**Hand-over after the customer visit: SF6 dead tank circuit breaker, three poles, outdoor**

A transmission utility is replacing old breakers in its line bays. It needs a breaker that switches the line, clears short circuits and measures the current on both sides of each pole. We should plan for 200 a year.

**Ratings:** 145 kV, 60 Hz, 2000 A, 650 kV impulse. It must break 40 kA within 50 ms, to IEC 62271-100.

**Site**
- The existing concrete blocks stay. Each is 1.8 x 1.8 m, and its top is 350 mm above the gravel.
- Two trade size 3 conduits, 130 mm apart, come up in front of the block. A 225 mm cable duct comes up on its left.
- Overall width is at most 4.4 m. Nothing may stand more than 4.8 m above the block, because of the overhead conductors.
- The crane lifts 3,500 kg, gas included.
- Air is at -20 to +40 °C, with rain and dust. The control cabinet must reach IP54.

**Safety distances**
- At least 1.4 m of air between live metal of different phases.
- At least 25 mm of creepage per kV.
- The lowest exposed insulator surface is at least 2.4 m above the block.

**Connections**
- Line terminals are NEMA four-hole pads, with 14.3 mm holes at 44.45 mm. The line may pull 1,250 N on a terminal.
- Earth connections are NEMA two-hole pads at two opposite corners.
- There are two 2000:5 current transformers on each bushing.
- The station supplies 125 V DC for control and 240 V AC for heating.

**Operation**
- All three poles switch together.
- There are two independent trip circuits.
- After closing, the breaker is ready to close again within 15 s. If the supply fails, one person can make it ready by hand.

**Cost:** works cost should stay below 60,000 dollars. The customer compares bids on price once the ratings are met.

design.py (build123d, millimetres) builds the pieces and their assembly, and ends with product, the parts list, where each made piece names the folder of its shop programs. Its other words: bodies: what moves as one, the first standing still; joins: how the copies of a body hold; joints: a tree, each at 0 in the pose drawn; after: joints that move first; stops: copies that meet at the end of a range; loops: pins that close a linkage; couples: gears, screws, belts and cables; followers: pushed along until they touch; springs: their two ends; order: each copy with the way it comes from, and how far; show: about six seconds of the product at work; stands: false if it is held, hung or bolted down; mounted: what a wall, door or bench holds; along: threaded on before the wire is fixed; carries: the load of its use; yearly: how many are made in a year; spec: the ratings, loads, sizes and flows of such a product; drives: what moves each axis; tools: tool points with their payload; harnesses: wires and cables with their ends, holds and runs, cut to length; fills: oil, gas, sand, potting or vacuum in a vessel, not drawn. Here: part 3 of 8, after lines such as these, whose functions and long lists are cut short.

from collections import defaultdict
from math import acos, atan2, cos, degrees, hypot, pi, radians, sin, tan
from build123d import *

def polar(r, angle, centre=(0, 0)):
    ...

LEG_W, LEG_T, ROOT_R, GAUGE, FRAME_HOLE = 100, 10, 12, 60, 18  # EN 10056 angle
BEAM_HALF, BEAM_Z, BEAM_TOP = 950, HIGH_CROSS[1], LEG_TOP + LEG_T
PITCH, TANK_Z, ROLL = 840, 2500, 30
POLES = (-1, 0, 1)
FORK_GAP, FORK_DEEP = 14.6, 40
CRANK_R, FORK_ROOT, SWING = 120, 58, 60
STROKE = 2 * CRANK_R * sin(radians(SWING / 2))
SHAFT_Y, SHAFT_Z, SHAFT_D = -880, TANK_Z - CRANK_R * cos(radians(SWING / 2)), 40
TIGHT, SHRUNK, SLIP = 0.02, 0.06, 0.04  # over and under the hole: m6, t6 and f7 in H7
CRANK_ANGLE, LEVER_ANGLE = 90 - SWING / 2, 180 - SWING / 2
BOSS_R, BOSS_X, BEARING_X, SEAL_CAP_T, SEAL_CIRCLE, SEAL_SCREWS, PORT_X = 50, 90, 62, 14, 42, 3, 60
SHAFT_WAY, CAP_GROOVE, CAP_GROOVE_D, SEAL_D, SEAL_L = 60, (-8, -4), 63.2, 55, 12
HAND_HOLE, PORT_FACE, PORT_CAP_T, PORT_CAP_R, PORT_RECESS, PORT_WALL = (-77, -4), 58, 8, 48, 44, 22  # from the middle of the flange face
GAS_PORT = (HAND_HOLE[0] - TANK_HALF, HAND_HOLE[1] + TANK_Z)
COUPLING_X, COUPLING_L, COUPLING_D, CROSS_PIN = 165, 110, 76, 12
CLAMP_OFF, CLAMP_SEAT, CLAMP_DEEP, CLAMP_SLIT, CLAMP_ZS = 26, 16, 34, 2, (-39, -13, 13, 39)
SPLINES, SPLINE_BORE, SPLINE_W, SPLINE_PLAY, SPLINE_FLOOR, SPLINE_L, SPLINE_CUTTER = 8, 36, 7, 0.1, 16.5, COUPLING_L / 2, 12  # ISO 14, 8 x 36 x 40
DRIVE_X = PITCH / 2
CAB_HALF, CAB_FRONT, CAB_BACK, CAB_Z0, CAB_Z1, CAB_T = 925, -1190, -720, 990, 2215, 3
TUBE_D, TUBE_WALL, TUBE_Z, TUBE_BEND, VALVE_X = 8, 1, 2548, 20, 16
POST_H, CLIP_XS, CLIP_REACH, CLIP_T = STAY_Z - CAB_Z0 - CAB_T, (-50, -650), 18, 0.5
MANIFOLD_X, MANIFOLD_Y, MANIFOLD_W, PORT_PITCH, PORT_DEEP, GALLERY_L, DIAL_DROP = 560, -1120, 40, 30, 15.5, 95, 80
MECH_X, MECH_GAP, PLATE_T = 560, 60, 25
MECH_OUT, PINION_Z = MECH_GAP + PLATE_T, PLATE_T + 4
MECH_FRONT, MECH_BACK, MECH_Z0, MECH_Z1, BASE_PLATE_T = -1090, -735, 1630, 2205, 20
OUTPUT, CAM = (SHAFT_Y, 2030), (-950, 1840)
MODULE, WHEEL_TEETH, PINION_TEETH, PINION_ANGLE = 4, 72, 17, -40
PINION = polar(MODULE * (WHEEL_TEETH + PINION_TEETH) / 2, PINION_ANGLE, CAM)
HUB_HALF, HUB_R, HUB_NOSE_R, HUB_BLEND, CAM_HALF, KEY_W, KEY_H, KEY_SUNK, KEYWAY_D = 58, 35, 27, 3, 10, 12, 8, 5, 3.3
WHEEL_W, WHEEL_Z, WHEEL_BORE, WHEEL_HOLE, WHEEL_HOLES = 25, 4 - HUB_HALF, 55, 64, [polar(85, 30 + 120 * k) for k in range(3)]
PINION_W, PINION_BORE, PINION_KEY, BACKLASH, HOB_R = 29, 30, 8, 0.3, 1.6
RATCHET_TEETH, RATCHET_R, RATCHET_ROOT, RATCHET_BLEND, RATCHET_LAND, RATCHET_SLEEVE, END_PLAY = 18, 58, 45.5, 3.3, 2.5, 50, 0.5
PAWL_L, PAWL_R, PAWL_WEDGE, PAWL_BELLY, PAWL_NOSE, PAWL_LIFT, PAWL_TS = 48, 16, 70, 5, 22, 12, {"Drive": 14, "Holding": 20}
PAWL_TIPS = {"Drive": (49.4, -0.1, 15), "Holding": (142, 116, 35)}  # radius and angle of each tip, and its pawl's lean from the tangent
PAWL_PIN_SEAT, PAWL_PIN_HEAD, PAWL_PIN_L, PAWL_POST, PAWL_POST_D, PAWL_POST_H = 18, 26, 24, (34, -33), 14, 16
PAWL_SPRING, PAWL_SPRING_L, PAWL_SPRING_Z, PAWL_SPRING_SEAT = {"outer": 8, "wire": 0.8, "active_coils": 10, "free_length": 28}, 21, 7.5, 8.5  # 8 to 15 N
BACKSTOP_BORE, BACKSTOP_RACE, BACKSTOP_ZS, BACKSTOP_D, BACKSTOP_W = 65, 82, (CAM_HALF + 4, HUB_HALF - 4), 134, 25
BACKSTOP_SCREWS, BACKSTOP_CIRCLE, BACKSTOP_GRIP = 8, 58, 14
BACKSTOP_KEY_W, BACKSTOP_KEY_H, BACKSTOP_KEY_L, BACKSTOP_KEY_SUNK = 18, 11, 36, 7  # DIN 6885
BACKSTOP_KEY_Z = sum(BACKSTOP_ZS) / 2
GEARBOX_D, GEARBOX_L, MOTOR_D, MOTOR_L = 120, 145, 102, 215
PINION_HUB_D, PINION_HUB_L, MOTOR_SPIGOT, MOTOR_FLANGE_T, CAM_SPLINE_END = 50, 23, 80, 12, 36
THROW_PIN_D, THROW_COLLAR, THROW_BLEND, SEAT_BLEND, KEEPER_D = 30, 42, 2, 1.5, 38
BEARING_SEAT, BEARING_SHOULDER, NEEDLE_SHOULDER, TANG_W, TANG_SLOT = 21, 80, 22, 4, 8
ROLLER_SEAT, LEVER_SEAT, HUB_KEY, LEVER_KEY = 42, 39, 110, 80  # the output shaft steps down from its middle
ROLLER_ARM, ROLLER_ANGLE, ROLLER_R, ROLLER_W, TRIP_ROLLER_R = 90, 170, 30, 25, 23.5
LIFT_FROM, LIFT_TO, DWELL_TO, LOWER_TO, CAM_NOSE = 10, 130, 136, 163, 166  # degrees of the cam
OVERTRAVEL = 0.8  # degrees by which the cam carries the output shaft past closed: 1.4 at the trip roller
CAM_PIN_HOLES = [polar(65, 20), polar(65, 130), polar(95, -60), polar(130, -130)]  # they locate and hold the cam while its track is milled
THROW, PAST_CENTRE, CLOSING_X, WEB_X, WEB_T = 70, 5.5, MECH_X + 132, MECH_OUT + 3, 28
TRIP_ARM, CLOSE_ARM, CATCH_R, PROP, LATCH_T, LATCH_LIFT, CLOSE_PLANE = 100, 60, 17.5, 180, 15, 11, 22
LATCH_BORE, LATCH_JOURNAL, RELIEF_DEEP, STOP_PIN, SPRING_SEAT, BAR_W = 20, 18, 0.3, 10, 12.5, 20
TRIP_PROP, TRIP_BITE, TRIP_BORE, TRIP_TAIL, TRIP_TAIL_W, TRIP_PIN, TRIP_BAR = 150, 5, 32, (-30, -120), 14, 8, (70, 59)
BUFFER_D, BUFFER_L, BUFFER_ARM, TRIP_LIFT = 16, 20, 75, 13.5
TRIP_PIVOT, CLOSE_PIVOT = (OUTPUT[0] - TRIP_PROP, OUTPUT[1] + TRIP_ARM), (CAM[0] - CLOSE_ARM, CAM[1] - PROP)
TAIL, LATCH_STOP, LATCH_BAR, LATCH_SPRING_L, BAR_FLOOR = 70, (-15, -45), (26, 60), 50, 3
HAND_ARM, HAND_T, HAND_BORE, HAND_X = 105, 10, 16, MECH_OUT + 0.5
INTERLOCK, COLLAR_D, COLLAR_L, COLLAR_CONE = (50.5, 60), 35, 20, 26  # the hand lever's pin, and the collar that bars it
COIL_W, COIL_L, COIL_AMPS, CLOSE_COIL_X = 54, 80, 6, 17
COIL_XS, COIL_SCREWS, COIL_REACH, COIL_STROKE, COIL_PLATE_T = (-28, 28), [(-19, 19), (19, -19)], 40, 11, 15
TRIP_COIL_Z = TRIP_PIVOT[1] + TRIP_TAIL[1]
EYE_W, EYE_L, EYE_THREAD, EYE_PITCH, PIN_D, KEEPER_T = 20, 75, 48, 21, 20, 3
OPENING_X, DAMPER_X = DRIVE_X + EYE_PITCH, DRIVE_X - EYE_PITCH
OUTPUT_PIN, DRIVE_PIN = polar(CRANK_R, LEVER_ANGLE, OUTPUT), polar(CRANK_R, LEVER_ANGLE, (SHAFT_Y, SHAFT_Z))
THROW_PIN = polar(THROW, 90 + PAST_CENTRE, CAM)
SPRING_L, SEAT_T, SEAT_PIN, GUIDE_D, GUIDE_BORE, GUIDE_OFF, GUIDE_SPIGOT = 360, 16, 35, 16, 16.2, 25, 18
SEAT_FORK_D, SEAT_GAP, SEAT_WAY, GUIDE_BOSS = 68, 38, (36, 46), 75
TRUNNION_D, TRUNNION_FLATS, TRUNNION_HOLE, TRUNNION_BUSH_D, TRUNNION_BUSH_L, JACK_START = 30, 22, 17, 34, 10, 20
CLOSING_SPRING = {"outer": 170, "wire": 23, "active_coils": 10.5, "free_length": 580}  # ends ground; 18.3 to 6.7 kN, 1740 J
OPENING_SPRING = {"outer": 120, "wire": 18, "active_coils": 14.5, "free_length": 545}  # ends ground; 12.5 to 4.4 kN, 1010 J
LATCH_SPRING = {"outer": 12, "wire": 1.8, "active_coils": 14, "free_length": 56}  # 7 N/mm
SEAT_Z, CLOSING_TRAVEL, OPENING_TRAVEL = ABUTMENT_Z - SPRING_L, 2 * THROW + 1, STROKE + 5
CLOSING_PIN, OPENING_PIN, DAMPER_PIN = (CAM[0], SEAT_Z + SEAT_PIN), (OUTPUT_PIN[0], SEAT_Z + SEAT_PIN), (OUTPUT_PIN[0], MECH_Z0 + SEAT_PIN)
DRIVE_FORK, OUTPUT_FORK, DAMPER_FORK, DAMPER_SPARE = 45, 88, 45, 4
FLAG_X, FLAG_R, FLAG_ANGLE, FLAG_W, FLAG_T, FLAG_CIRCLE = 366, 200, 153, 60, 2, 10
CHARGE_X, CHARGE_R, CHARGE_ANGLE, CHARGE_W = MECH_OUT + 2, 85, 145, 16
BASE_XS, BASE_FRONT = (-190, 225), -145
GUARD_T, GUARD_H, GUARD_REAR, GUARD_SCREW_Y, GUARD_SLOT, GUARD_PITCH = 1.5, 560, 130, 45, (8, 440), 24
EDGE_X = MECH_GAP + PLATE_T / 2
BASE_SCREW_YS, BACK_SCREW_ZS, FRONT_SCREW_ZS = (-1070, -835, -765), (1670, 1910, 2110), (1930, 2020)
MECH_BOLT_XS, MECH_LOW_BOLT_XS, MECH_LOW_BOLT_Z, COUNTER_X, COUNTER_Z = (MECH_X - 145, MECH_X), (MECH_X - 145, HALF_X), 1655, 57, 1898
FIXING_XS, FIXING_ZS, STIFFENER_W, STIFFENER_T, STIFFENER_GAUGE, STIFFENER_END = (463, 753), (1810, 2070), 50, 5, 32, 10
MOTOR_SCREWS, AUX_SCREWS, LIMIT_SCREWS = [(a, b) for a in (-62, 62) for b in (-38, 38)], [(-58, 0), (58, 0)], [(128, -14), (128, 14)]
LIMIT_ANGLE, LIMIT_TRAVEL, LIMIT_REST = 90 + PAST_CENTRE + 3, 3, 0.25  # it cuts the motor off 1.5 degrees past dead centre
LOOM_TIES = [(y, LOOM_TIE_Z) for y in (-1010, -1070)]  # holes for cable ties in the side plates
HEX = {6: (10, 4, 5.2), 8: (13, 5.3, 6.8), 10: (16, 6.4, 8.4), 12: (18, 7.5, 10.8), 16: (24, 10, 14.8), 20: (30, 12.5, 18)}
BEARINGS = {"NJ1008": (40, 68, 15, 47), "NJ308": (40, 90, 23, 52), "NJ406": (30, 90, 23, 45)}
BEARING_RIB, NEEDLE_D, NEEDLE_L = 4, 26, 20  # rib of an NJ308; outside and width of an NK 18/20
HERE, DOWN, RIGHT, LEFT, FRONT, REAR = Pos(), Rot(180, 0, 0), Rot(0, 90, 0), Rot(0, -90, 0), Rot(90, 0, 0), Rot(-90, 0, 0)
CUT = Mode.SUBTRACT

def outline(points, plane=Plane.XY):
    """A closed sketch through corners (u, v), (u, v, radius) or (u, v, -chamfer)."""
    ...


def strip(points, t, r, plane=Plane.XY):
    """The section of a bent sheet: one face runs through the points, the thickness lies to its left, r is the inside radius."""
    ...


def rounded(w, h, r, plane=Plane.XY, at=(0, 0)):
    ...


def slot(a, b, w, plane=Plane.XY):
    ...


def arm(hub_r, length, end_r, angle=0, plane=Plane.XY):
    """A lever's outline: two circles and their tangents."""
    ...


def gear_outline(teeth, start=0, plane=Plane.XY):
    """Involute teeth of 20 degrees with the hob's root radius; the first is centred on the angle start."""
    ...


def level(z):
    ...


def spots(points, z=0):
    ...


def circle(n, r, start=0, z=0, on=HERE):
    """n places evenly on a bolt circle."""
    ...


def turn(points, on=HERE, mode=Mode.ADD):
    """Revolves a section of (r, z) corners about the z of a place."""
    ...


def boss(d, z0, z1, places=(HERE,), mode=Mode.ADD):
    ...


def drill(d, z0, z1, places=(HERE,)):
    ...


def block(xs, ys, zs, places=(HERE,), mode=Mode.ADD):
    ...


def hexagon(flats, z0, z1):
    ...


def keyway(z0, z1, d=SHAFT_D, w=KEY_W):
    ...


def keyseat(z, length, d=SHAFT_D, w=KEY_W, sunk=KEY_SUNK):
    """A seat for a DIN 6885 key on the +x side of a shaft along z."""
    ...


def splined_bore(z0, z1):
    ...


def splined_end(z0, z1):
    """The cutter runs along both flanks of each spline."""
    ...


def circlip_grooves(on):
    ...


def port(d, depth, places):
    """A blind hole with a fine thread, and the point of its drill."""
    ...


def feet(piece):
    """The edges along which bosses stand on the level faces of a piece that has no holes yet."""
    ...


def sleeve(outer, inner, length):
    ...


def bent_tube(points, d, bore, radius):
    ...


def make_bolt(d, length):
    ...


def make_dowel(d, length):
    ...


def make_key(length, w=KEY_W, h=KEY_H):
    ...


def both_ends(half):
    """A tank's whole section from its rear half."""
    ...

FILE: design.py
def cap_spigot(rim=BOSS_R):
    """The section of a cap's spigot with its O-ring groove, from the tip to the rim of the flange."""
    end, r, groove = BEARING_X + BEARINGS["NJ1008"][2] - BOSS_X, BEARINGS["NJ1008"][1] / 2 - 0.05, CAP_GROOVE_D / 2
    return [(r - 0.5, end), (r, end + 1.5), (r, CAP_GROOVE[0]), (groove, CAP_GROOVE[0]), (groove, CAP_GROOVE[1]), (r, CAP_GROOVE[1]), (r, 0), (rim, 0)]


def make_port_cap():
    """Shuts the hand hole and carries the gas valve, far enough from the housing's flange for the valve to be screwed in."""
    end, seat = cap_spigot()[0][1], PORT_X - PORT_FACE
    with BuildPart() as piece:
        turn([(0, end), *cap_spigot(PORT_CAP_R), (PORT_CAP_R, PORT_CAP_T, -0.5), (PORT_RECESS / 2, PORT_CAP_T), (PORT_RECESS / 2, seat), (0, seat)])
        drill(16, end, seat)
        drill(6.6, 0, PORT_CAP_T, circle(SEAL_SCREWS, SEAL_CIRCLE, 60))
    return piece.part


def bearing_cap(inside):
    """Its spigot holds the bearing's outer ring."""
    end, bore = cap_spigot()[0][1], SEAL_D / 2
    with BuildPart() as piece:
        turn([(bore, end + 2), (bore + 1, end), *cap_spigot(), (BOSS_R, SEAL_CAP_T, -1), *inside, (bore, 0)])
        drill(6.6, 0, SEAL_CAP_T, circle(SEAL_SCREWS, SEAL_CIRCLE, 60))
        drill(11, 8, SEAL_CAP_T, circle(SEAL_SCREWS, SEAL_CIRCLE, 60))
    return piece.part


def make_seal_cap():
    return bearing_cap([(SHAFT_D / 2 + 0.3, SEAL_CAP_T), (SHAFT_D / 2 + 0.3, 0)])


def make_blind_cap():
    return bearing_cap([(0, SEAL_CAP_T), (0, 0)])


def make_shaft_seal():
    return sleeve(SEAL_D, SHAFT_D - 0.6, SEAL_L)  # its lips press on the shaft


def cross_hole():
    drill(CROSS_PIN, -COUPLING_D, COUPLING_D, [RIGHT])


def clamp_screws(on=HERE):
    return [on * Pos(CLAMP_OFF, -CLAMP_SEAT, z) * FRONT for z in CLAMP_ZS]


def clamping_hub():
    """The splines carry the torque and time the poles; four screws across the slit take out their play."""
    splined_bore(-COUPLING_L / 2, COUPLING_L / 2)
    block((0, COUPLING_D), (-CLAMP_SLIT / 2, CLAMP_SLIT / 2), (-COUPLING_L / 2, COUPLING_L / 2), mode=CUT)
    drill(8, -CLAMP_DEEP, 0, clamp_screws())
    drill(9, -CLAMP_SEAT, 0, clamp_screws())
    drill(14, 0, COUPLING_D / 2, clamp_screws())


def pole_shaft(left, right, splined):
    """The crank sits on a collar between the bearings' seats, its pin in line with a spline; seals and couplings slip over the ends."""
    r, seat, out = (SHAFT_D - SLIP) / 2, (SHAFT_D + TIGHT) / 2, BEARING_X + BEARINGS["NJ1008"][2]
    side = lambda s, end: [(r + 3, s * BEARING_X), (seat, s * BEARING_X), (seat, s * out), (r, s * (out + 0.5)), (r, end - 2 * s), (r - 1, end), (0, end)]
    with BuildPart() as piece:
        turn(side(-1, left)[::-1] + side(1, right))
        cross_hole()
        for start in splined:
            splined_end(start, start + SPLINE_L)
    return piece.part


def make_middle_shaft():
    return pole_shaft(1 - COUPLING_X, COUPLING_X - 1, (1 - COUPLING_X, COUPLING_X - 1 - SPLINE_L))


def make_outer_shaft():
    return pole_shaft(1 - DRIVE_X, BEARING_X + 18, [1 - DRIVE_X])


def make_link_shaft():
    half = (DRIVE_X - COUPLING_X) / 2
    with BuildPart() as piece:
        boss(SHAFT_D - SLIP, 1 - half, half - 1)
        chamfer(piece.edges().filter_by(GeomType.CIRCLE), 1)
        splined_end(1 - half, 1 - half + SPLINE_L)
        splined_end(half - 1 - SPLINE_L, half - 1)
    return piece.part


def make_coupling():
    with BuildPart() as piece:
        boss(COUPLING_D, -COUPLING_L / 2, COUPLING_L / 2)
        chamfer(piece.edges().filter_by(GeomType.CIRCLE), 2)
        clamping_hub()
    return piece.part


def forked_lever(hub_d, hub_l, width, gap, pin, angle):
    """A lever as it is cast, but for its bore."""
    with BuildPart() as casting:
        extrude(arm(hub_d / 2 + 2, CRANK_R, pin / 2 + 13, angle), width / 2, both=True)
        boss(hub_d, -hub_l / 2, hub_l / 2)
        fillet(feet(casting), 1.5)
        add(fork_gap(gap, angle), mode=CUT)
    return casting.part


def fork_gap(gap, angle):
    with BuildPart() as room:
        extrude(Rot(0, 0, angle) * rounded(400, gap, 2, Plane.XZ, (FORK_ROOT + 200, 0)), 400, both=True)
    return room.part


def lever_holes(bore, pin, angle):
    drill(bore, -COUPLING_L, COUPLING_L)
    drill(pin, -COUPLING_L, COUPLING_L, spots([polar(CRANK_R, angle)]))


def bell_crank_casting():
    return forked_lever(62, 50, 34, FORK_GAP, CROSS_PIN, CRANK_ANGLE)


def drive_lever_casting():
    return forked_lever(COUPLING_D, COUPLING_L, DRIVE_FORK, EYE_PITCH, PIN_D, LEVER_ANGLE)


def make_bell_crank():
    with BuildPart() as piece:
        add(bell_crank_casting())
        lever_holes(SHAFT_D + 6, CROSS_PIN, CRANK_ANGLE)
        circlip_grooves(Pos(*polar(CRANK_R, CRANK_ANGLE)))
        cross_hole()
    return piece.part


def make_drive_lever():
    """Its hub couples the right link shaft to the right pole."""
    with BuildPart() as piece:
        add(drive_lever_casting())
        lever_holes(SPLINE_BORE, PIN_D, LEVER_ANGLE)
        clamping_hub()
    return piece.part


# ---------------------------------------------------------------- gas lines


def make_gas_valve():
    with BuildPart() as piece:
        boss(16, -10, 0)
        hexagon(22, 0, 27)
        boss(16, 0, 24, [Pos(0, 0, VALVE_X) * REAR])
        drill(6, -10, VALVE_X + 4)
        drill(5, 0, 24, [Pos(0, 0, VALVE_X) * REAR])
        drill(TUBE_D, 12, 24, [Pos(0, 0, VALVE_X) * REAR])
    return piece.part


def gas_way(k):
    """From its port on the manifold to the valve of pole k."""
    x, y, top = k * PITCH + PORT_X + VALVE_X - MANIFOLD_X - k * PORT_PITCH, GAS_PORT[0] - MANIFOLD_Y, TUBE_Z - CAB_Z1
    low = POST_H + CLIP_T + TUBE_D / 2  # the long left tube runs in clips over the roof
    across = {-1: [(0, 0, low), (x, 0, low), (x, 0, top)], 0: [(0, 0, top), (0, 70, top), (x, 70, top)], 1: [(0, 0, top), (x, 0, top)]}[k]
    return [(0, 0, 12), *across, (x, y, top), (x, y, GAS_PORT[1] + 12 - CAB_Z1)]


def gas_tube(k):
    return bent_tube(gas_way(k), TUBE_D, TUBE_D - 2 * TUBE_WALL, TUBE_BEND)


def make_left_gas_tube():
    return gas_tube(-1)


def make_middle_gas_tube():
    return gas_tube(0)


def make_right_gas_tube():
    return gas_tube(1)


def make_tube_clip():
    """A P-clip; the origin lies under its screw, where the band is doubled."""
    eye = Pos(0, -CLIP_REACH, CLIP_T + TUBE_D / 2) * RIGHT
    with BuildPart() as piece:
        boss(TUBE_D + 2 * CLIP_T, -6, 6, [eye])
        block((-6, 6), (2 - CLIP_REACH, 7), (0, 2 * CLIP_T))
        drill(TUBE_D, -6, 6, [eye])
        drill(6.4, 0, 2 * CLIP_T)
    return piece.part


def make_tube_union():
    with BuildPart() as piece:
        boss(12, -14, 12)
        hexagon(19, 0, 8)
        hexagon(17, 12, 26)
        drill(6, -14, 12)
        drill(TUBE_D, 12, 26)
    return piece.part


def make_manifold():
    ports, mouth = [Pos(k * PORT_PITCH, 0, 0) for k in POLES], Pos(-60, 0, -MANIFOLD_W / 2) * LEFT
    with BuildPart() as piece:
        block((mouth.position.X, 45), (-MANIFOLD_W / 2, MANIFOLD_W / 2), (-MANIFOLD_W, 0))
        drill(8, -GALLERY_L, 0, [mouth])
        port(16, 17, [mouth])
        port(12, PORT_DEEP, [*ports, Pos(0, 0, -MANIFOLD_W) * DOWN])
        drill(5, -MANIFOLD_W / 2, 0, ports)
        drill(5, -MANIFOLD_W, 0)
    return piece.part


def make_fill_valve():
    with BuildPart() as piece:
        boss(16, -12, 0)
        hexagon(27, 0, 10)
        turn([(0, 10), (11, 10), (11, 24), (15, 24), (15, 46, 2), (0, 46)])
        drill(6, -12, 20)
    return piece.part


def make_density_monitor():
    with BuildPart() as piece:
        boss(12, 0, 11)
        hexagon(22, -16, 0)
        boss(16, -45, -16)
        turn([(0, -25), (48, -25, 4), (48, 22), (52, 22), (52, 34, 3), (45, 34), (45, 31), (0, 31)], Pos(0, 0, -DIAL_DROP) * FRONT)
    return piece.part


# ---------------------------------------------------------------- spring mechanism: sketches lie in the product's (y, z), and z runs along +x


def trip_stops():
    """The buffers on which the trip latch's tail lies at rest and at full lift, from its pivot."""
    tail = degrees(atan2(TRIP_TAIL[1], TRIP_TAIL[0]))
    return [polar((TRIP_TAIL_W + BUFFER_D) / 2, tail + lift + side, polar(BUFFER_ARM, tail + lift)) for lift, side in ((0, -90), (TRIP_LIFT, 90))]


def pawl_pivot(name):
    """A pawl's place on the face that carries it, from the cam shaft's axis: x runs to its tip, y toward the teeth."""
    r, angle, lean = PAWL_TIPS[name]
    return Rot(0, 0, angle) * Pos(r, 0) * Rot(0, 0, 90 + lean) * Pos(-PAWL_L, 0)


def pawl_holes(name, z0, z1):
    drill(PAWL_PIN_SEAT, z0, z1, [pawl_pivot(name)])
    drill(PAWL_POST_D, z0, z1, [pawl_pivot(name) * Pos(*PAWL_POST)])


def backstop_screws(z=0, on=HERE):
    return circle(BACKSTOP_SCREWS, BACKSTOP_CIRCLE, 180 / BACKSTOP_SCREWS, z, on)

def side_plate(side):
    """The origin is the middle of the cam shaft's seat on the inner face."""
    here = lambda points: spots([(y - CAM[0], z - CAM[1]) for y, z in points])
    latch = lambda trip, close: here([(TRIP_PIVOT[0] + u, TRIP_PIVOT[1] + v) for u, v in trip] + [(CLOSE_PIVOT[0] - close[1], CLOSE_PIVOT[1] + close[0])])
    t, edge = side * PLATE_T, Pos(0, 0, side * PLATE_T / 2)
    with BuildPart() as piece:
        block((MECH_FRONT - CAM[0], MECH_BACK - CAM[0]), (MECH_Z0 - CAM[1], MECH_Z1 - CAM[1]), (0, t))
        extrude(rounded(100, 130, 25, at=(122, 25)), t, mode=CUT)
        extrude(rounded(150, 75, 25, at=(95, 300)), t, mode=CUT)
        drill(BEARINGS["NJ308"][1], 0, side * BEARING_SEAT, here([OUTPUT, CAM]))
        drill(BEARING_SHOULDER, 0, t, here([OUTPUT, CAM]))
        drill(NEEDLE_D, 0, side * NEEDLE_L, here([TRIP_PIVOT, CLOSE_PIVOT]))
        drill(NEEDLE_SHOULDER, 0, t, here([TRIP_PIVOT, CLOSE_PIVOT]))
        drill(STOP_PIN, 0, t, latch(trip_stops(), LATCH_STOP))
        drill(9, 0, t, latch([TRIP_BAR], LATCH_BAR) + here(LOOM_TIES))
        drill(12, 0, 31, [p * edge * REAR for p in here([(y, MECH_Z0) for y in BASE_SCREW_YS])])
        drill(12, 0, 26, [p * edge * LEFT for p in here([(MECH_BACK, z) for z in BACK_SCREW_ZS])])
        drill(8, 0, 20, [p * edge * RIGHT for p in here([(MECH_FRONT, z) for z in FRONT_SCREW_ZS])])
        if side < 0:
            pawl_holes("Holding", 0, t)
            drill(MOTOR_SPIGOT, 0, t, here([PINION]))
            drill(8, 0, t, here([(PINION[0] + a, PINION[1] + b) for a, b in MOTOR_SCREWS]))
        else:
            drill(6, t - 15, t, here([(OUTPUT[0] + a, OUTPUT[1] + b) for a, b in AUX_SCREWS]))
            drill(4, t - 12, t, [Rot(0, 0, LIMIT_ANGLE) * p for p in spots(LIMIT_SCREWS)])
            drill(11, 0, t, backstop_screws())
            drill(18, BACKSTOP_GRIP, t, backstop_screws())
    return piece.part


def make_left_plate():
    return side_plate(-1)


def make_right_plate():
    return side_plate(1)


def guides(spring):
    return [Pos(0, s * (spring["outer"] / 2 + GUIDE_OFF), 0) for s in (-1, 1)]


def guard_screws():
    """On the base plate's left, right and front edges."""
    left, right = BASE_XS
    return [Pos(x, y, BASE_PLATE_T / 2) * facing for x, y, facing in ((left, GUARD_SCREW_Y, LEFT), (right, GUARD_SCREW_Y, RIGHT), (0, BASE_FRONT, FRONT))]


def make_base_plate():
    """Both springs bear on its underside. The origin lies under the middle of the cam shaft."""
    closing, opening = Pos(CLOSING_X - MECH_X, 0, 0), Pos(OPENING_X - MECH_X, OPENING_PIN[0] - CAM[0], 0)
    coil, damper = Pos(CLOSE_COIL_X, CLOSE_PIVOT[0] + TAIL - CAM[0], 0), Pos(DAMPER_X - MECH_X, DAMPER_PIN[0] - CAM[0], 0)
    left, right = BASE_XS
    with BuildPart() as piece:
        extrude(outline([(left, BASE_FRONT, 15), (right, BASE_FRONT, 15), (right, 135, 15), (MECH_OUT + 10, 135, 15), (MECH_OUT + 10, MECH_BACK - CAM[0]), (-MECH_OUT - 10, MECH_BACK - CAM[0]),
                         (-MECH_OUT - 10, 80, 15), (left, 80, 15)]), BASE_PLATE_T)
        extrude(closing * slot((0, -48), (0, 48), 28), BASE_PLATE_T, mode=CUT)
        extrude(opening * slot((0, -8), (0, 1), COLLAR_D + 4), BASE_PLATE_T, mode=CUT)
        drill(12, 0, BASE_PLATE_T, [closing * p for p in guides(CLOSING_SPRING)] + [opening * p for p in guides(OPENING_SPRING)])
        drill(11, 0, BASE_PLATE_T, [coil])
        drill(5.5, 0, BASE_PLATE_T, [coil * p for p in spots(COIL_SCREWS)])
        drill(8, 0, BASE_PLATE_T, [damper * Pos(0, s * 35, 0) for s in (-1, 1)])
        drill(13.5, 0, BASE_PLATE_T, [Pos(s * EDGE_X, y - CAM[0], 0) for s in (-1, 1) for y in BASE_SCREW_YS])
        drill(6, -14, 0, guard_screws())
    return piece.part


def make_spring_guard():
    """Hangs round both springs from the base plate, whose origin it shares. Its slots show the springs and admit no finger."""
    (left, right), top = BASE_XS, BASE_PLATE_T
    with BuildPart() as piece:
        extrude(strip([(right, GUARD_REAR), (right, BASE_FRONT), (left, BASE_FRONT), (left, GUARD_REAR)], GUARD_T, 2, level(top)), -GUARD_H)
        with BuildSketch(Plane.XZ.offset(-BASE_FRONT)), Locations(((left + right) / 2, top - GUARD_H / 2)), GridLocations(GUARD_PITCH, 0, 16, 1):
            SlotOverall(GUARD_SLOT[1], GUARD_SLOT[0], rotation=90)
        extrude(amount=GUARD_T, mode=CUT)
        drill(6.6, 0, GUARD_T, guard_screws())
    return piece.part


def make_back_plate():
    t = CAB_BACK - CAB_T - MECH_BACK
    with BuildPart() as piece:
        block((MECH_LOW_BOLT_XS[0] - 30 - MECH_X, FIXING_XS[1] + 22 - MECH_X), (0, MECH_Z1 - MECH_Z0), (0, t))
        drill(12, 0, t, spots([(x - MECH_X, z - MECH_Z0) for x in FIXING_XS for z in FIXING_ZS]))
        drill(FRAME_HOLE, 0, t, spots([(x - MECH_X, z - MECH_Z0) for xs, z in ((MECH_LOW_BOLT_XS, MECH_LOW_BOLT_Z), (MECH_BOLT_XS, BEAM_Z)) for x in xs]))
        with Locations(*[Pos(s * EDGE_X, z - MECH_Z0, 0) * DOWN for s in (-1, 1) for z in BACK_SCREW_ZS]):
            CounterSinkHole(6.75, 13.45, t, 90)
    return piece.part


def make_sunk_screw():
    with BuildPart() as piece:
        turn([(0, 0), (13.45, 0), (6, -7.45), (6, -30), (0, -30)])
        extrude(outline([polar(4.6, 60 * k) for k in range(6)]), -4.5, mode=CUT)
    return piece.part


def make_coil_plate():
    """The origin lies between the trip coils, on the face that meets the side plates. The cam's nose swings through its notch."""
    height = lambda z: z - TRIP_COIL_Z
    foot, right, notch = height(COUNTER_Z) - 20, COUNTER_X + 45, CAM_HALF + 3
    with BuildPart() as piece:
        extrude(outline([(-MECH_OUT, foot + 20, 6), (-notch, foot + 20, 3), (-notch, -55, 6), (notch, -55, 6), (notch, foot, 3), (right, foot, 6), (right, COIL_W / 2, 6), (-MECH_OUT, COIL_W / 2, 6)]), COIL_PLATE_T)
        drill(12, 0, COIL_PLATE_T, [Pos(x, 0, 0) for x in COIL_XS])
        drill(5.5, 0, COIL_PLATE_T, [Pos(x + a, -b, 0) for x in COIL_XS for a, b in COIL_SCREWS])
        drill(9, 0, COIL_PLATE_T, [Pos(s * EDGE_X, height(z), 0) for s in (-1, 1) for z in FRONT_SCREW_ZS])
        drill(5, 0, COIL_PLATE_T, [Pos(COUNTER_X + s * 36, height(COUNTER_Z), 0) for s in (-1, 1)])
    return piece.part


def crank_web():
    with BuildPart() as web:
        extrude(arm(36, THROW, 25, 0, level(WEB_X)), WEB_T)
    return web.part


def make_cam_shaft():
    """In one with its crank, which points along x; hardened, with ground seats and pin. Cam and ratchet slide over the small far seat onto its splines."""
    end, r, slip, far = MECH_OUT - 4, (SHAFT_D + TIGHT) / 2, (SHAFT_D - SLIP) / 2, (BEARINGS["NJ406"][0] - TIGHT) / 2
    crank, pin, half = Pos(THROW, 0, CLOSING_X - MECH_X), THROW_PIN_D / 2, EYE_PITCH / 2
    with BuildPart() as piece:
        turn([(0, -CHARGE_X), (far, -CHARGE_X, -1), (far, -HUB_HALF, SEAT_BLEND), (slip, -HUB_HALF, -1), (slip, HUB_HALF - 1), (r, HUB_HALF), (r, end, SEAT_BLEND),
              (HUB_NOSE_R - 2, end), (HUB_NOSE_R - 2, WEB_X), (0, WEB_X)])
        splined_end(-HUB_HALF, CAM_SPLINE_END + 1)
        add(crank_web())
        turn([(0, -20), (THROW_COLLAR / 2, -20), (THROW_COLLAR / 2, -half), (pin, -half, THROW_BLEND), (pin, half, -0.5), (0, half)], crank)
        drill(8, half - 18, half, [crank])
        drill(5, -CHARGE_X, 14 - CHARGE_X, circle(2, FLAG_CIRCLE, CHARGE_ANGLE - 90 - PAST_CENTRE))
    return piece.part


def make_pin_keeper():
    return sleeve(KEEPER_D, 9, KEEPER_T)


def closing_law(turned):
    """How many degrees the output shaft still lacks of closed when the cam has turned so far; on the dwell it is past closed."""
    eased = lambda start, end: (1 - cos(pi * min(max((turned - start) / (end - start), 0), 1))) / 2
    return SWING - (SWING + OVERTRAVEL) * eased(LIFT_FROM, LIFT_TO) + OVERTRAVEL * eased(DWELL_TO, LOWER_TO)


def cam_point(turned):
    def centre(a):
        y, z = polar(ROLLER_ARM, ROLLER_ANGLE + closing_law(a), OUTPUT)
        return Vector(y - CAM[0], z - CAM[1]).rotate(Axis.Z, -a - 90 - PAST_CENTRE)
    way = (centre(turned + 0.01) - centre(turned - 0.01)).normalized()
    return centre(turned) + Vector(way.Y, -way.X) * ROLLER_R


def cam_outline():
    """Lift, dwell, the ramp that lowers the trip roller onto its latch, the drop that lets the breaker open again, and the base circle."""
    lift = [cam_point(LIFT_FROM + (LIFT_TO - LIFT_FROM) * k / 18) for k in range(19)]
    ramp = [cam_point(DWELL_TO + (CAM_NOSE - DWELL_TO) * k / 10) for k in range(11)]
    nose = ramp[-1]
    heel = nose.normalized() * lift[0].length
    with BuildSketch() as sketch:
        with BuildLine():
            Spline(*lift)
            RadiusArc(lift[-1], ramp[0], ramp[0].length)
            Spline(*ramp)
            Line(nose, heel)
            ThreePointArc(heel, heel.rotate(Axis.Z, -100), lift[0])
        make_face()
        fillet(sketch.edges().filter_by(GeomType.LINE).vertices(), 9)
    return sketch.sketch


def make_cam():
    """The backstop's race is keyed and shrunk on its hub, up to the shoulder."""
    seat, (shoulder, end) = (BACKSTOP_BORE + SHRUNK) / 2, BACKSTOP_ZS
    with BuildPart() as piece:
        extrude(cam_outline(), CAM_HALF, both=True)
        turn([(0, CAM_HALF), (HUB_R, CAM_HALF), (HUB_R, HUB_HALF - 4), (HUB_NOSE_R, HUB_HALF - 4), (HUB_NOSE_R, HUB_HALF), (0, HUB_HALF)])
        fillet(feet(piece), HUB_BLEND)
        turn([(seat, shoulder), (HUB_R, shoulder), (HUB_R, end), (seat, end)], mode=CUT)
        keyseat(BACKSTOP_KEY_Z, BACKSTOP_KEY_L, BACKSTOP_BORE, BACKSTOP_KEY_W, BACKSTOP_KEY_SUNK)
        drill(SHAFT_D, CAM_SPLINE_END, HUB_HALF)
        splined_bore(-CAM_HALF, CAM_SPLINE_END)
        drill(16, -CAM_HALF, CAM_HALF, spots([polar(CLOSE_ARM, 90 - PAST_CENTRE)]))
        drill(9, -CAM_HALF, CAM_HALF, spots(CAM_PIN_HOLES))
    return piece.part


def make_backstop():
    """The outer ring with its sprags. What is left of the closing energy carries the cam shaft on and winds the spring part way; the sprags hold it where it comes to rest,
    so it never falls back on the drive pawl. z = 0 lies on the right plate, whose bearing centres it; its screws go in from outside, on locking compound."""
    with BuildPart() as piece:
        boss(BACKSTOP_D, -BACKSTOP_W, 0)
        drill(BACKSTOP_RACE + 0.5, -BACKSTOP_W, 0)
        drill(BEARINGS["NJ308"][1] + SLIP, HUB_HALF - MECH_GAP - END_PLAY, 0)
        drill(10, -BACKSTOP_W, 0, backstop_screws())
    return piece.part


def make_backstop_race():
    bore, r, (near, far) = BACKSTOP_BORE / 2, BACKSTOP_RACE / 2, BACKSTOP_ZS
    with BuildPart() as piece:
        turn([(bore, near, -1), (r, near), (r, far, -1.5), (bore, far)])
        block((0, bore + BACKSTOP_KEY_H - BACKSTOP_KEY_SUNK + 0.4), (-BACKSTOP_KEY_W / 2, BACKSTOP_KEY_W / 2), BACKSTOP_ZS, mode=CUT)
    return piece.part


def make_backstop_key():
    return make_key(BACKSTOP_KEY_L, BACKSTOP_KEY_W, BACKSTOP_KEY_H)


def make_charging_wheel():
    """Runs loose on the ratchet's sleeve and carries the drive pawl. The holding pawl in its teeth keeps it from running back."""
    with BuildPart() as piece:
        extrude(gear_outline(WHEEL_TEETH, PINION_ANGLE + 180 / WHEEL_TEETH - 90 - PAST_CENTRE, level(WHEEL_Z)), WHEEL_W)
        drill(WHEEL_BORE, WHEEL_Z, 0)
        drill(WHEEL_HOLE, WHEEL_Z, 0, spots(WHEEL_HOLES))
        pawl_holes("Drive", WHEEL_Z, 0)
    return piece.part


def make_wheel_bush():
    return sleeve(WHEEL_BORE + SLIP, RATCHET_SLEEVE, WHEEL_W)


def make_thrust_washer():
    return sleeve(60, SHAFT_D + 0.1, HUB_HALF + WHEEL_Z - END_PLAY)


def ratchet_teeth():
    """Each tooth has a radial face, a land and a ramp."""
    faces = [360 * k / RATCHET_TEETH for k in range(RATCHET_TEETH)]
    return [point for a in faces for point in ((*polar(RATCHET_ROOT, a), RATCHET_BLEND), polar(RATCHET_R, a), polar(RATCHET_R, a + RATCHET_LAND))]


def ratchet_blank():
    bore, r, foot, cheek = SPLINE_BORE / 2, (RATCHET_SLEEVE - SLIP) / 2, WHEEL_Z - END_PLAY, WHEEL_Z + WHEEL_W + END_PLAY
    with BuildPart() as blank:
        turn([(bore, foot), (r, foot, -0.5), (r, cheek), (RATCHET_R + 0.2, cheek), (RATCHET_R + 0.2, -CAM_HALF), (bore, -CAM_HALF)])
    return blank.part


def make_ratchet():
    """Splined to the cam shaft. The drive pawl pushes it round with 17.5 kN to charge the spring; at closing it runs ahead under the pawl, and wheel and motor stand still."""
    with BuildPart() as piece:
        add(ratchet_blank())
        extrude(outline(ratchet_teeth()), -HUB_HALF, mode=Mode.INTERSECT)
        splined_bore(-HUB_HALF, 0)
    return piece.part


def pawl_spring_foot():
    """The floor of the seat in a pawl's back; z points to the post."""
    return Pos(PAWL_POST[0], PAWL_POST[1] + PAWL_SPRING_L, PAWL_SPRING_Z) * FRONT


def pawl(name):
    """Its pivot lies outside the line of the tooth's thrust, so the load draws it in. z = 0 is the face that carries it."""
    tip, face = (PAWL_L, 0), PAWL_BELLY + PAWL_WEDGE
    with BuildPart() as piece:
        with BuildSketch(level(END_PLAY)):
            add(outline([(0, -PAWL_R), (PAWL_L - PAWL_R / tan(radians(face)), -PAWL_R, 2), (*tip, 1), (*polar(PAWL_NOSE, 180 + PAWL_BELLY, tip), 8), polar(PAWL_R, 50)]))
            Circle(PAWL_R)
        extrude(amount=PAWL_TS[name])
        drill(PIN_D, 0, PAWL_TS[name] + END_PLAY)
        drill(PAWL_SPRING_SEAT, 0, PAWL_SPRING_L, [pawl_spring_foot()])
    return piece.part


def make_drive_pawl():
    return pawl("Drive")


def make_holding_pawl():
    return pawl("Holding")


def pawl_pin(name):
    """Pressed in up to its shoulder, z = 0; its head keeps the pawl on."""
    seat, journal, head, neck_l = PAWL_PIN_SEAT / 2 + TIGHT, (PIN_D - SLIP) / 2, PAWL_PIN_HEAD / 2, PAWL_TS[name] + 2 * END_PLAY
    with BuildPart() as piece:
        turn([(0, -PAWL_PIN_L), (seat, -PAWL_PIN_L, -1), (seat, 0), (journal, 0), (journal, neck_l), (head, neck_l), (head, neck_l + 2.5, -0.5), (0, neck_l + 2.5)])
    return piece.part


def make_drive_pawl_pin():
    return pawl_pin("Drive")


def make_holding_pawl_pin():
    return pawl_pin("Holding")


def make_pawl_post():
    """Pressed in with its seat toward the pawl's back."""
    with BuildPart() as piece:
        boss(PAWL_POST_D + 2 * TIGHT, -PAWL_PIN_L, PAWL_POST_H)
        chamfer(piece.edges().filter_by(GeomType.CIRCLE), 1)
        drill(PAWL_SPRING_SEAT, 0, PAWL_POST_D, [Pos(0, 0, PAWL_SPRING_Z) * REAR])
    return piece.part


def make_pawl_spring():
    return coil_spring(PAWL_SPRING, PAWL_SPRING_L)


def pinion_hub():
    r = PINION_HUB_D / 2
    with BuildPart() as blank:
        turn([(0, -PINION_HUB_L), (r, -PINION_HUB_L, -1), (r, 0, 2), (r + 3, 0), (r + 3, 1), (0, 1)])
    return blank.part


def make_pinion():
    with BuildPart() as piece:
        extrude(gear_outline(PINION_TEETH, PINION_ANGLE + 180), PINION_W)
        add(pinion_hub())
        drill(PINION_BORE, -PINION_HUB_L, PINION_W)
        keyway(-PINION_HUB_L, PINION_W, PINION_BORE, PINION_KEY)
    return piece.part


def bevel_stage():
    """The middle of the gearmotor's bevel housing."""
    return Pos(0, 0, -GEARBOX_L - GEARBOX_D / 2)


def make_gearmotor():
    """Flange, planetary stages, bevel stage and upright motor. Screwed on from outside, it comes off with its pinion. A crank on the hexagon of its second input charges the spring by hand."""
    half, r, top = GEARBOX_D / 2, MOTOR_D / 2, GEARBOX_D / 2 + MOTOR_L
    with BuildPart() as piece:
        extrude(rounded(146, GEARBOX_D + 4, 24), -MOTOR_FLANGE_T)
        boss(GEARBOX_D - 2, -GEARBOX_L, 0)
        extrude(rounded(GEARBOX_D, GEARBOX_D, 10, level(-GEARBOX_L)), -GEARBOX_D)
        turn([(0, half), (r + 4, half), (r + 4, half + 12), (r, half + 12), (r, top - 40), (r + 2, top - 40), (r + 2, top, -6), (0, top)], bevel_stage() * REAR)
        boss(40, half, half + 4, [bevel_stage() * LEFT])
        extrude(bevel_stage() * LEFT * outline([polar(17 / 2 / cos(pi / 6), 60 * k) for k in range(6)], level(half)), 24)
        boss(MOTOR_SPIGOT - SLIP, 0, 3)
        drill(PINION_BORE + 0.1, -30, 3)
        drill(9, -MOTOR_FLANGE_T, 0, spots(MOTOR_SCREWS))
    return piece.part


def make_gearmotor_shaft():
    with BuildPart() as piece:
        boss(PINION_BORE + TIGHT, -30, PINION_Z + PINION_W - 0.5)
        boss(PINION_BORE + 8, 4, PINION_Z - PINION_HUB_L)
        block((0, PINION_BORE / 2 + 3), (-PINION_KEY / 2, PINION_KEY / 2), (PINION_Z - PINION_HUB_L + 2, PINION_Z + PINION_W - 2))
        drill(10, -22, 0, [Pos(0, 0, PINION_Z + PINION_W)])
    return piece.part


def make_pinion_screw():
    """Draws the pinion against the shaft's shoulder; the origin lies under its washer."""
    with BuildPart() as piece:
        add(Pos(0, 0, 2.5) * make_bolt(10, 20))
        boss(PINION_BORE + 8, 0, 2.5)
    return piece.part


def output_shaft_blank():
    """Each seat is larger than those that its ring or lever passes on the way to it."""
    middle, ring, lead, lever = (ROLLER_SEAT + SHRUNK) / 2, (SHAFT_D + TIGHT) / 2, (SHAFT_D - SLIP) / 2, (LEVER_SEAT + SHRUNK) / 2
    left, right, shoulder, out = FLAG_X - MECH_X, MECH_OUT - 3, DRIVE_X - MECH_X + OUTPUT_FORK / 2 + 2, -HUB_HALF - BEARINGS["NJ308"][2]
    with BuildPart() as blank:
        turn([(0, left), (lever, left, -1), (lever, shoulder), (lead, shoulder + 0.5), (lead, out - 1), (ring, out), (ring, -HUB_HALF), (middle, -HUB_HALF, -0.3), (middle, HUB_HALF, -0.3),
              (ring, HUB_HALF), (ring, right, -1), (0, right)])
    return blank.part


def make_output_shaft():
    with BuildPart() as piece:
        add(output_shaft_blank())
        keyseat(0, HUB_KEY, ROLLER_SEAT)
        keyseat(DRIVE_X - MECH_X, LEVER_KEY, LEVER_SEAT)
        drill(5, FLAG_X - MECH_X, FLAG_X - MECH_X + 14, circle(2, FLAG_CIRCLE, FLAG_ANGLE))
        block((-TANG_W / 2, TANG_W / 2), (-SHAFT_D, SHAFT_D), (MECH_OUT - 3 - TANG_SLOT, MECH_OUT), mode=CUT)
    return piece.part


def roller_places():
    return spots([polar(ROLLER_ARM, ROLLER_ANGLE), (0, TRIP_ARM)])


def cam_way():
    """The gap in the roller lever through which the cam and the trip latch pass."""
    with BuildPart() as gap:
        extrude(outline([(-150, -50), (14, -50), (14, 32, 3), (40, 32), (40, 150), (-150, 150)]), ROLLER_W / 2 + 0.5, both=True)
    return gap.part


def roller_lever_casting():
    with BuildPart() as casting:
        with BuildSketch() as arms:
            add([arm(HUB_R, ROLLER_ARM, 24, ROLLER_ANGLE), arm(HUB_R, TRIP_ARM, 21, 90)])
            fillet(arms.vertices().sort_by_distance(polar(50, 130))[0], 10)
        extrude(amount=25, both=True)
        boss(2 * HUB_R - 6, 4 - HUB_HALF, HUB_HALF - 4)
        boss(2 * HUB_NOSE_R, -HUB_HALF, HUB_HALF)
        fillet(feet(casting), 2)
        add(cam_way(), mode=CUT)
    return casting.part


def make_roller_lever():
    """Shrunk on its shaft; the rollers' pins are pressed in on retaining compound."""
    with BuildPart() as piece:
        add(roller_lever_casting())
        drill(ROLLER_SEAT, -HUB_HALF, HUB_HALF)
        keyway(-HUB_HALF, HUB_HALF, ROLLER_SEAT)
        drill(PIN_D, -25, 25, roller_places())
    return piece.part


def output_lever_casting():
    return forked_lever(62, OUTPUT_FORK + 4, OUTPUT_FORK, 3 * EYE_PITCH, PIN_D, LEVER_ANGLE)


def make_output_lever():
    """Shrunk on its shaft; its pin is pressed in on retaining compound."""
    with BuildPart() as piece:
        add(output_lever_casting())
        lever_holes(LEVER_SEAT, PIN_D, LEVER_ANGLE)
        keyway(-OUTPUT_FORK, OUTPUT_FORK, LEVER_SEAT)
    return piece.part


def make_drive_pin():
    """Drawn out to part the mechanism from the poles."""
    r = (PIN_D + TIGHT) / 2
    with BuildPart() as piece:
        turn([(0, -4), (14, -4, 1), (14, 0), (r, 0), (r, DRIVE_FORK, 1), (0, DRIVE_FORK)])
        drill(8, DRIVE_FORK - 18, DRIVE_FORK)
    return piece.part


def make_cam_roller():
    return sleeve(2 * ROLLER_R, PIN_D, ROLLER_W)


def make_trip_roller():
    return sleeve(2 * TRIP_ROLLER_R, PIN_D, ROLLER_W)


def make_close_roller():
    with BuildPart() as piece:
        turn([(0, -19), (8, -19), (8, 0), (13, 0), (13, 2), (CATCH_R, 2), (CATCH_R, 22), (0, 22)])
    return piece.part


def spring_foot(bar):
    """Where a latch's spring stands, under its bar."""
    return Pos(bar[0], bar[1] - BAR_FLOOR - LATCH_SPRING_L, 0) * REAR


def make_latch():
    """Catches the charged cam with 13 kN and holds it against 1.8 kN: a prop whose face is concentric with its pivot."""
    with BuildPart() as piece:
        with BuildSketch() as sketch:
            Polygon((-10, -TAIL - 12), (10, -TAIL - 12), (10, -10), (PROP, -10), (PROP, 10), (-10, 10), align=None)
            Circle(PROP - CATCH_R, mode=Mode.INTERSECT)
            Circle(18)
            fillet([v for v in sketch.vertices() if hypot(v.X, v.Y) < 19], 6)
            Circle(LATCH_BORE / 2, mode=CUT)
        extrude(amount=LATCH_T / 2, both=True)
        drill(SPRING_SEAT, 0, 5, [spring_foot(LATCH_BAR)])
    return piece.part


def make_trip_latch():
    """Holds the breaker closed against 13 kN. Roller, needles and spring ask 80 N of a coil; once the tip has risen by its bite, the roller throws it clear.
    Its spring brings it back in 10 ms, down the flank of the roller, which then stands past it for 6 ms more at least."""
    face, hub_r = TRIP_PROP - TRIP_ROLLER_R, TRIP_BORE / 2 + 8
    with BuildPart() as piece:
        with BuildSketch() as sketch:
            Polygon((0, -11), (face, -TRIP_BITE), (TRIP_PROP, 0), (face, TRIP_BITE), (0, 11), align=None)
            Circle(face, mode=Mode.INTERSECT)
            add(slot((0, 0), TRIP_TAIL, TRIP_TAIL_W))
            Circle(hub_r)
            fillet([v for v in sketch.vertices() if hypot(v.X, v.Y) < hub_r + 1], 6)
        extrude(amount=LATCH_T / 2, both=True)
        drill(TRIP_BORE, -LATCH_T / 2, LATCH_T / 2)
        drill(TRIP_PIN, -LATCH_T / 2, LATCH_T / 2, spots([TRIP_TAIL]))
        drill(SPRING_SEAT, 0, 5, [spring_foot(TRIP_BAR)])
    return piece.part


def latch_seat(bore, z):
    """The short tight length of a latch's shaft."""
    r, seat, half = bore / 2 - 0.25, bore / 2 + TIGHT, LATCH_T / 2 + 1
    return [(r, z - half - 1), (seat, z - half), (seat, z + half), (r, z + half + 1)]


def wheel_relief(side):
    """The groove in which the wheel runs out, between a latch shaft's shoulder and its journal."""
    r, near, far = LATCH_JOURNAL / 2, side * (MECH_GAP - 0.5), side * (MECH_GAP + 1.5)
    return [(r - RELIEF_DEEP, near), (r - RELIEF_DEEP, far), (r, far)]


def make_trip_shaft():
    """Its hardened journals are the races of two NK 18/20."""
    r, journal, shoulder, end = TRIP_BORE / 2 - 0.25, LATCH_JOURNAL / 2, MECH_GAP - 0.5, MECH_OUT - 2
    side = lambda s: [(r, s * shoulder, -0.5), *wheel_relief(s), (journal, s * end, -1), (0, s * end)]
    with BuildPart() as piece:
        turn(side(-1)[::-1] + latch_seat(TRIP_BORE, 0) + side(1))
    return piece.part


def make_latch_shaft():
    """Runs in two NK 18/20, and is slim where the cam passes. Its collar and the hand lever keep it on the left plate."""
    r, journal, stub, shoulder, end = LATCH_BORE / 2 - 0.25, LATCH_JOURNAL / 2, HAND_BORE / 2 + TIGHT, MECH_GAP - 0.5, MECH_OUT - 2
    with BuildPart() as piece:
        turn([(0, -HAND_X - HAND_T), (stub, -HAND_X - HAND_T, -0.5), (stub, -HAND_X), (journal, 2 - HAND_X), *wheel_relief(-1)[::-1], (14, -shoulder), (14, 5 - shoulder), (r, 5 - shoulder, 1),
              *latch_seat(LATCH_BORE, CLOSE_PLANE), (r, shoulder - 2), (journal, shoulder), (journal, end, -1), (0, end)])
    return piece.part


def make_hand_lever():
    """Pressed down, above the guard, it closes the breaker by hand. While the breaker is closed, its pin meets the collar on the opening rod and the latch stays in."""
    with BuildPart() as piece:
        with BuildSketch() as sketch:
            add([slot((0, 0), (8 - HAND_ARM, 0), 16), slot((0, 0), INTERLOCK, 20)])
            Circle(HAND_BORE)
            fillet([v for v in sketch.vertices() if hypot(v.X, v.Y) < HAND_BORE + 1], 6)
        extrude(amount=HAND_T)
        drill(HAND_BORE, 0, HAND_T)
        drill(STOP_PIN, 0, HAND_T, spots([INTERLOCK]))
    return piece.part


def collar_screws(r):
    return [p * RIGHT for p in circle(4, r, 45, COLLAR_L / 2)[:2]]


def make_interlock_collar():
    """As the breaker closes, its cone pushes a lever that is still held back to rest."""
    bore = 8 + SLIP
    with BuildPart() as piece:
        turn([(bore, 0), (COLLAR_D / 2, 0, -2), (COLLAR_D / 2, COLLAR_L), (bore + 0.6, COLLAR_L + COLLAR_CONE), (bore, COLLAR_L + COLLAR_CONE)])
        drill(6, 0, COLLAR_D / 2, collar_screws(0))
    return piece.part


def make_latch_buffer():
    """Keeps the trip latch from bouncing off its stops."""
    return sleeve(BUFFER_D, STOP_PIN - 0.4, BUFFER_L)


def make_stop_pin():
    return make_dowel(STOP_PIN + TIGHT, 160)


def make_spring_bar():
    """Spaces the side plates, and has a seat for either latch's spring."""
    with BuildPart() as piece:
        Box(BAR_W, BAR_W, 2 * MECH_GAP)
        drill(SPRING_SEAT, BAR_FLOOR, BAR_W / 2, [Pos(0, 0, z) * FRONT for z in (0, CLOSE_PLANE)])
        drill(8, MECH_GAP - 20, MECH_GAP, [HERE, DOWN])
    return piece.part


def coil_spring(spring, length):
    return sleeve(spring["outer"], spring["outer"] - 2 * spring["wire"], length)


def make_latch_spring():
    return coil_spring(LATCH_SPRING, LATCH_SPRING_L)


def make_closing_spring():
    return coil_spring(CLOSING_SPRING, SPRING_L)


def make_opening_spring():
    return coil_spring(OPENING_SPRING, SPRING_L)


def spring_seat(spring):
    """Its fork carries the rod's trunnion; a socket reaches the jack nut through the way in its floor."""
    r = spring["outer"] / 2
    with BuildPart() as piece:
        with BuildSketch() as dish:
            Circle(r + 2)
            add(slot((0, -r - GUIDE_OFF), (0, r + GUIDE_OFF), 38))
            fillet([v for v in dish.vertices() if abs(v.Y) > r / 2 and hypot(v.X, v.Y) < r + 3], 10)
        extrude(amount=-SEAT_T)
        turn([(0, 0), (r - spring["wire"] - 3, 0), (r - spring["wire"] - 3, 8, 2), (0, 8)])
        boss(30, 0, GUIDE_BOSS, guides(spring))
        turn([(0, 8), (SEAT_FORK_D / 2, 8), (SEAT_FORK_D / 2, SEAT_PIN + 28, 3), (0, SEAT_PIN + 28)], Rot(0, 0, 90))
        fillet(feet(piece), 2.5)
        extrude(rounded(SEAT_GAP, 100, 2.5, Plane.XZ, (0, 62)), SEAT_FORK_D / 2 + 1, both=True, mode=CUT)
        extrude(rounded(*SEAT_WAY, 16, level(-SEAT_T)), SEAT_T + SEAT_PIN, mode=CUT)
        drill(TRUNNION_BUSH_D, -SEAT_FORK_D, SEAT_FORK_D, [Pos(0, 0, SEAT_PIN) * RIGHT])
        drill(GUIDE_BORE, -SEAT_T, GUIDE_BOSS, guides(spring))
    return piece.part


def make_trunnion():
    """Rocks in a spring seat's bushes; the rod passes through it along x, with a nut on each flat."""
    half, flat = SEAT_GAP / 2 + TRUNNION_BUSH_L + 1, SEAT_GAP / 2 - 1
    with BuildPart() as piece:
        boss(TRUNNION_D - SLIP, -half, half)
        chamfer(piece.edges().filter_by(GeomType.CIRCLE), 1)
        block((0, TRUNNION_D), (-TRUNNION_D, TRUNNION_D), (-flat, flat), circle(2, TRUNNION_FLATS / 2), CUT)
        drill(TRUNNION_HOLE, -TRUNNION_D, TRUNNION_D, [RIGHT])
    return piece.part


def make_trunnion_bush():
    return sleeve(TRUNNION_BUSH_D + SLIP, TRUNNION_D, TRUNNION_BUSH_L)


def make_closing_seat():
    return spring_seat(CLOSING_SPRING)


def make_opening_seat():
    return spring_seat(OPENING_SPRING)


def spring_guide(travel):
    """Drawn bar with an M12 spigot at each end."""
    half = (SPRING_L + SEAT_T + travel) / 2
    end = half + GUIDE_SPIGOT
    with BuildPart() as piece:
        turn(both_ends([(GUIDE_D / 2, half), (4.7, half), (4.7, half + 3), (6, half + 3), (6, end - 1.2), (4.8, end), (0, end)]), Pos(0, 0, half))
    return piece.part

def make_guide_nut():
    with BuildPart() as piece:
        boss(26, 0, 2.5)
        hexagon(HEX[12][0], 0, 12)
        drill(12, 0, 12)
    return piece.part


def make_closing_guide():
    return spring_guide(CLOSING_TRAVEL)


def make_opening_guide():
    """Its nut stands clear of the seat in the open position, and only keeps it from coming off."""
    return spring_guide(OPENING_TRAVEL)


def make_rod_eye(pin):
    bore, half = (pin + 0.05) / 2, EYE_W / 2
    with BuildPart() as piece:
        boss(pin + 26, -half, half)
        block((0, 42), (-11, 11), (-9, 9))
        boss(30, 40, EYE_L, [RIGHT])
        block((0, EYE_L), (-20, 20), (12.5, 20), [HERE, DOWN], CUT)
        turn(both_ends([(bore, half - THROW_BLEND), (bore + THROW_BLEND, half), (0, half)]), mode=CUT)
        drill(16, 44, EYE_L, [RIGHT])
    return piece.part


def tie_rod(a, b, past=-EYE_THREAD):
    """From the thread of the eye at a to so far past b."""
    with BuildPart() as piece:
        boss(16, 0, round(hypot(b[0] - a[0], b[1] - a[1]) + past) - EYE_THREAD)
        chamfer(piece.edges().filter_by(GeomType.CIRCLE), 1.5)
    return piece.part


def make_drive_rod():
    return tie_rod(OUTPUT_PIN, DRIVE_PIN)


def jack_tail(spring, stroke):
    """A spring's rod is its jack: with the crank down, the nut starts on this threaded tail while the spring is still free."""
    return TRUNNION_FLATS / 2 + spring["free_length"] - SPRING_L - stroke + JACK_START


def make_opening_rod():
    return tie_rod(OUTPUT_PIN, OPENING_PIN, jack_tail(OPENING_SPRING, STROKE))


def make_closing_rod():
    return tie_rod(THROW_PIN, CLOSING_PIN, jack_tail(CLOSING_SPRING, 2 * THROW))
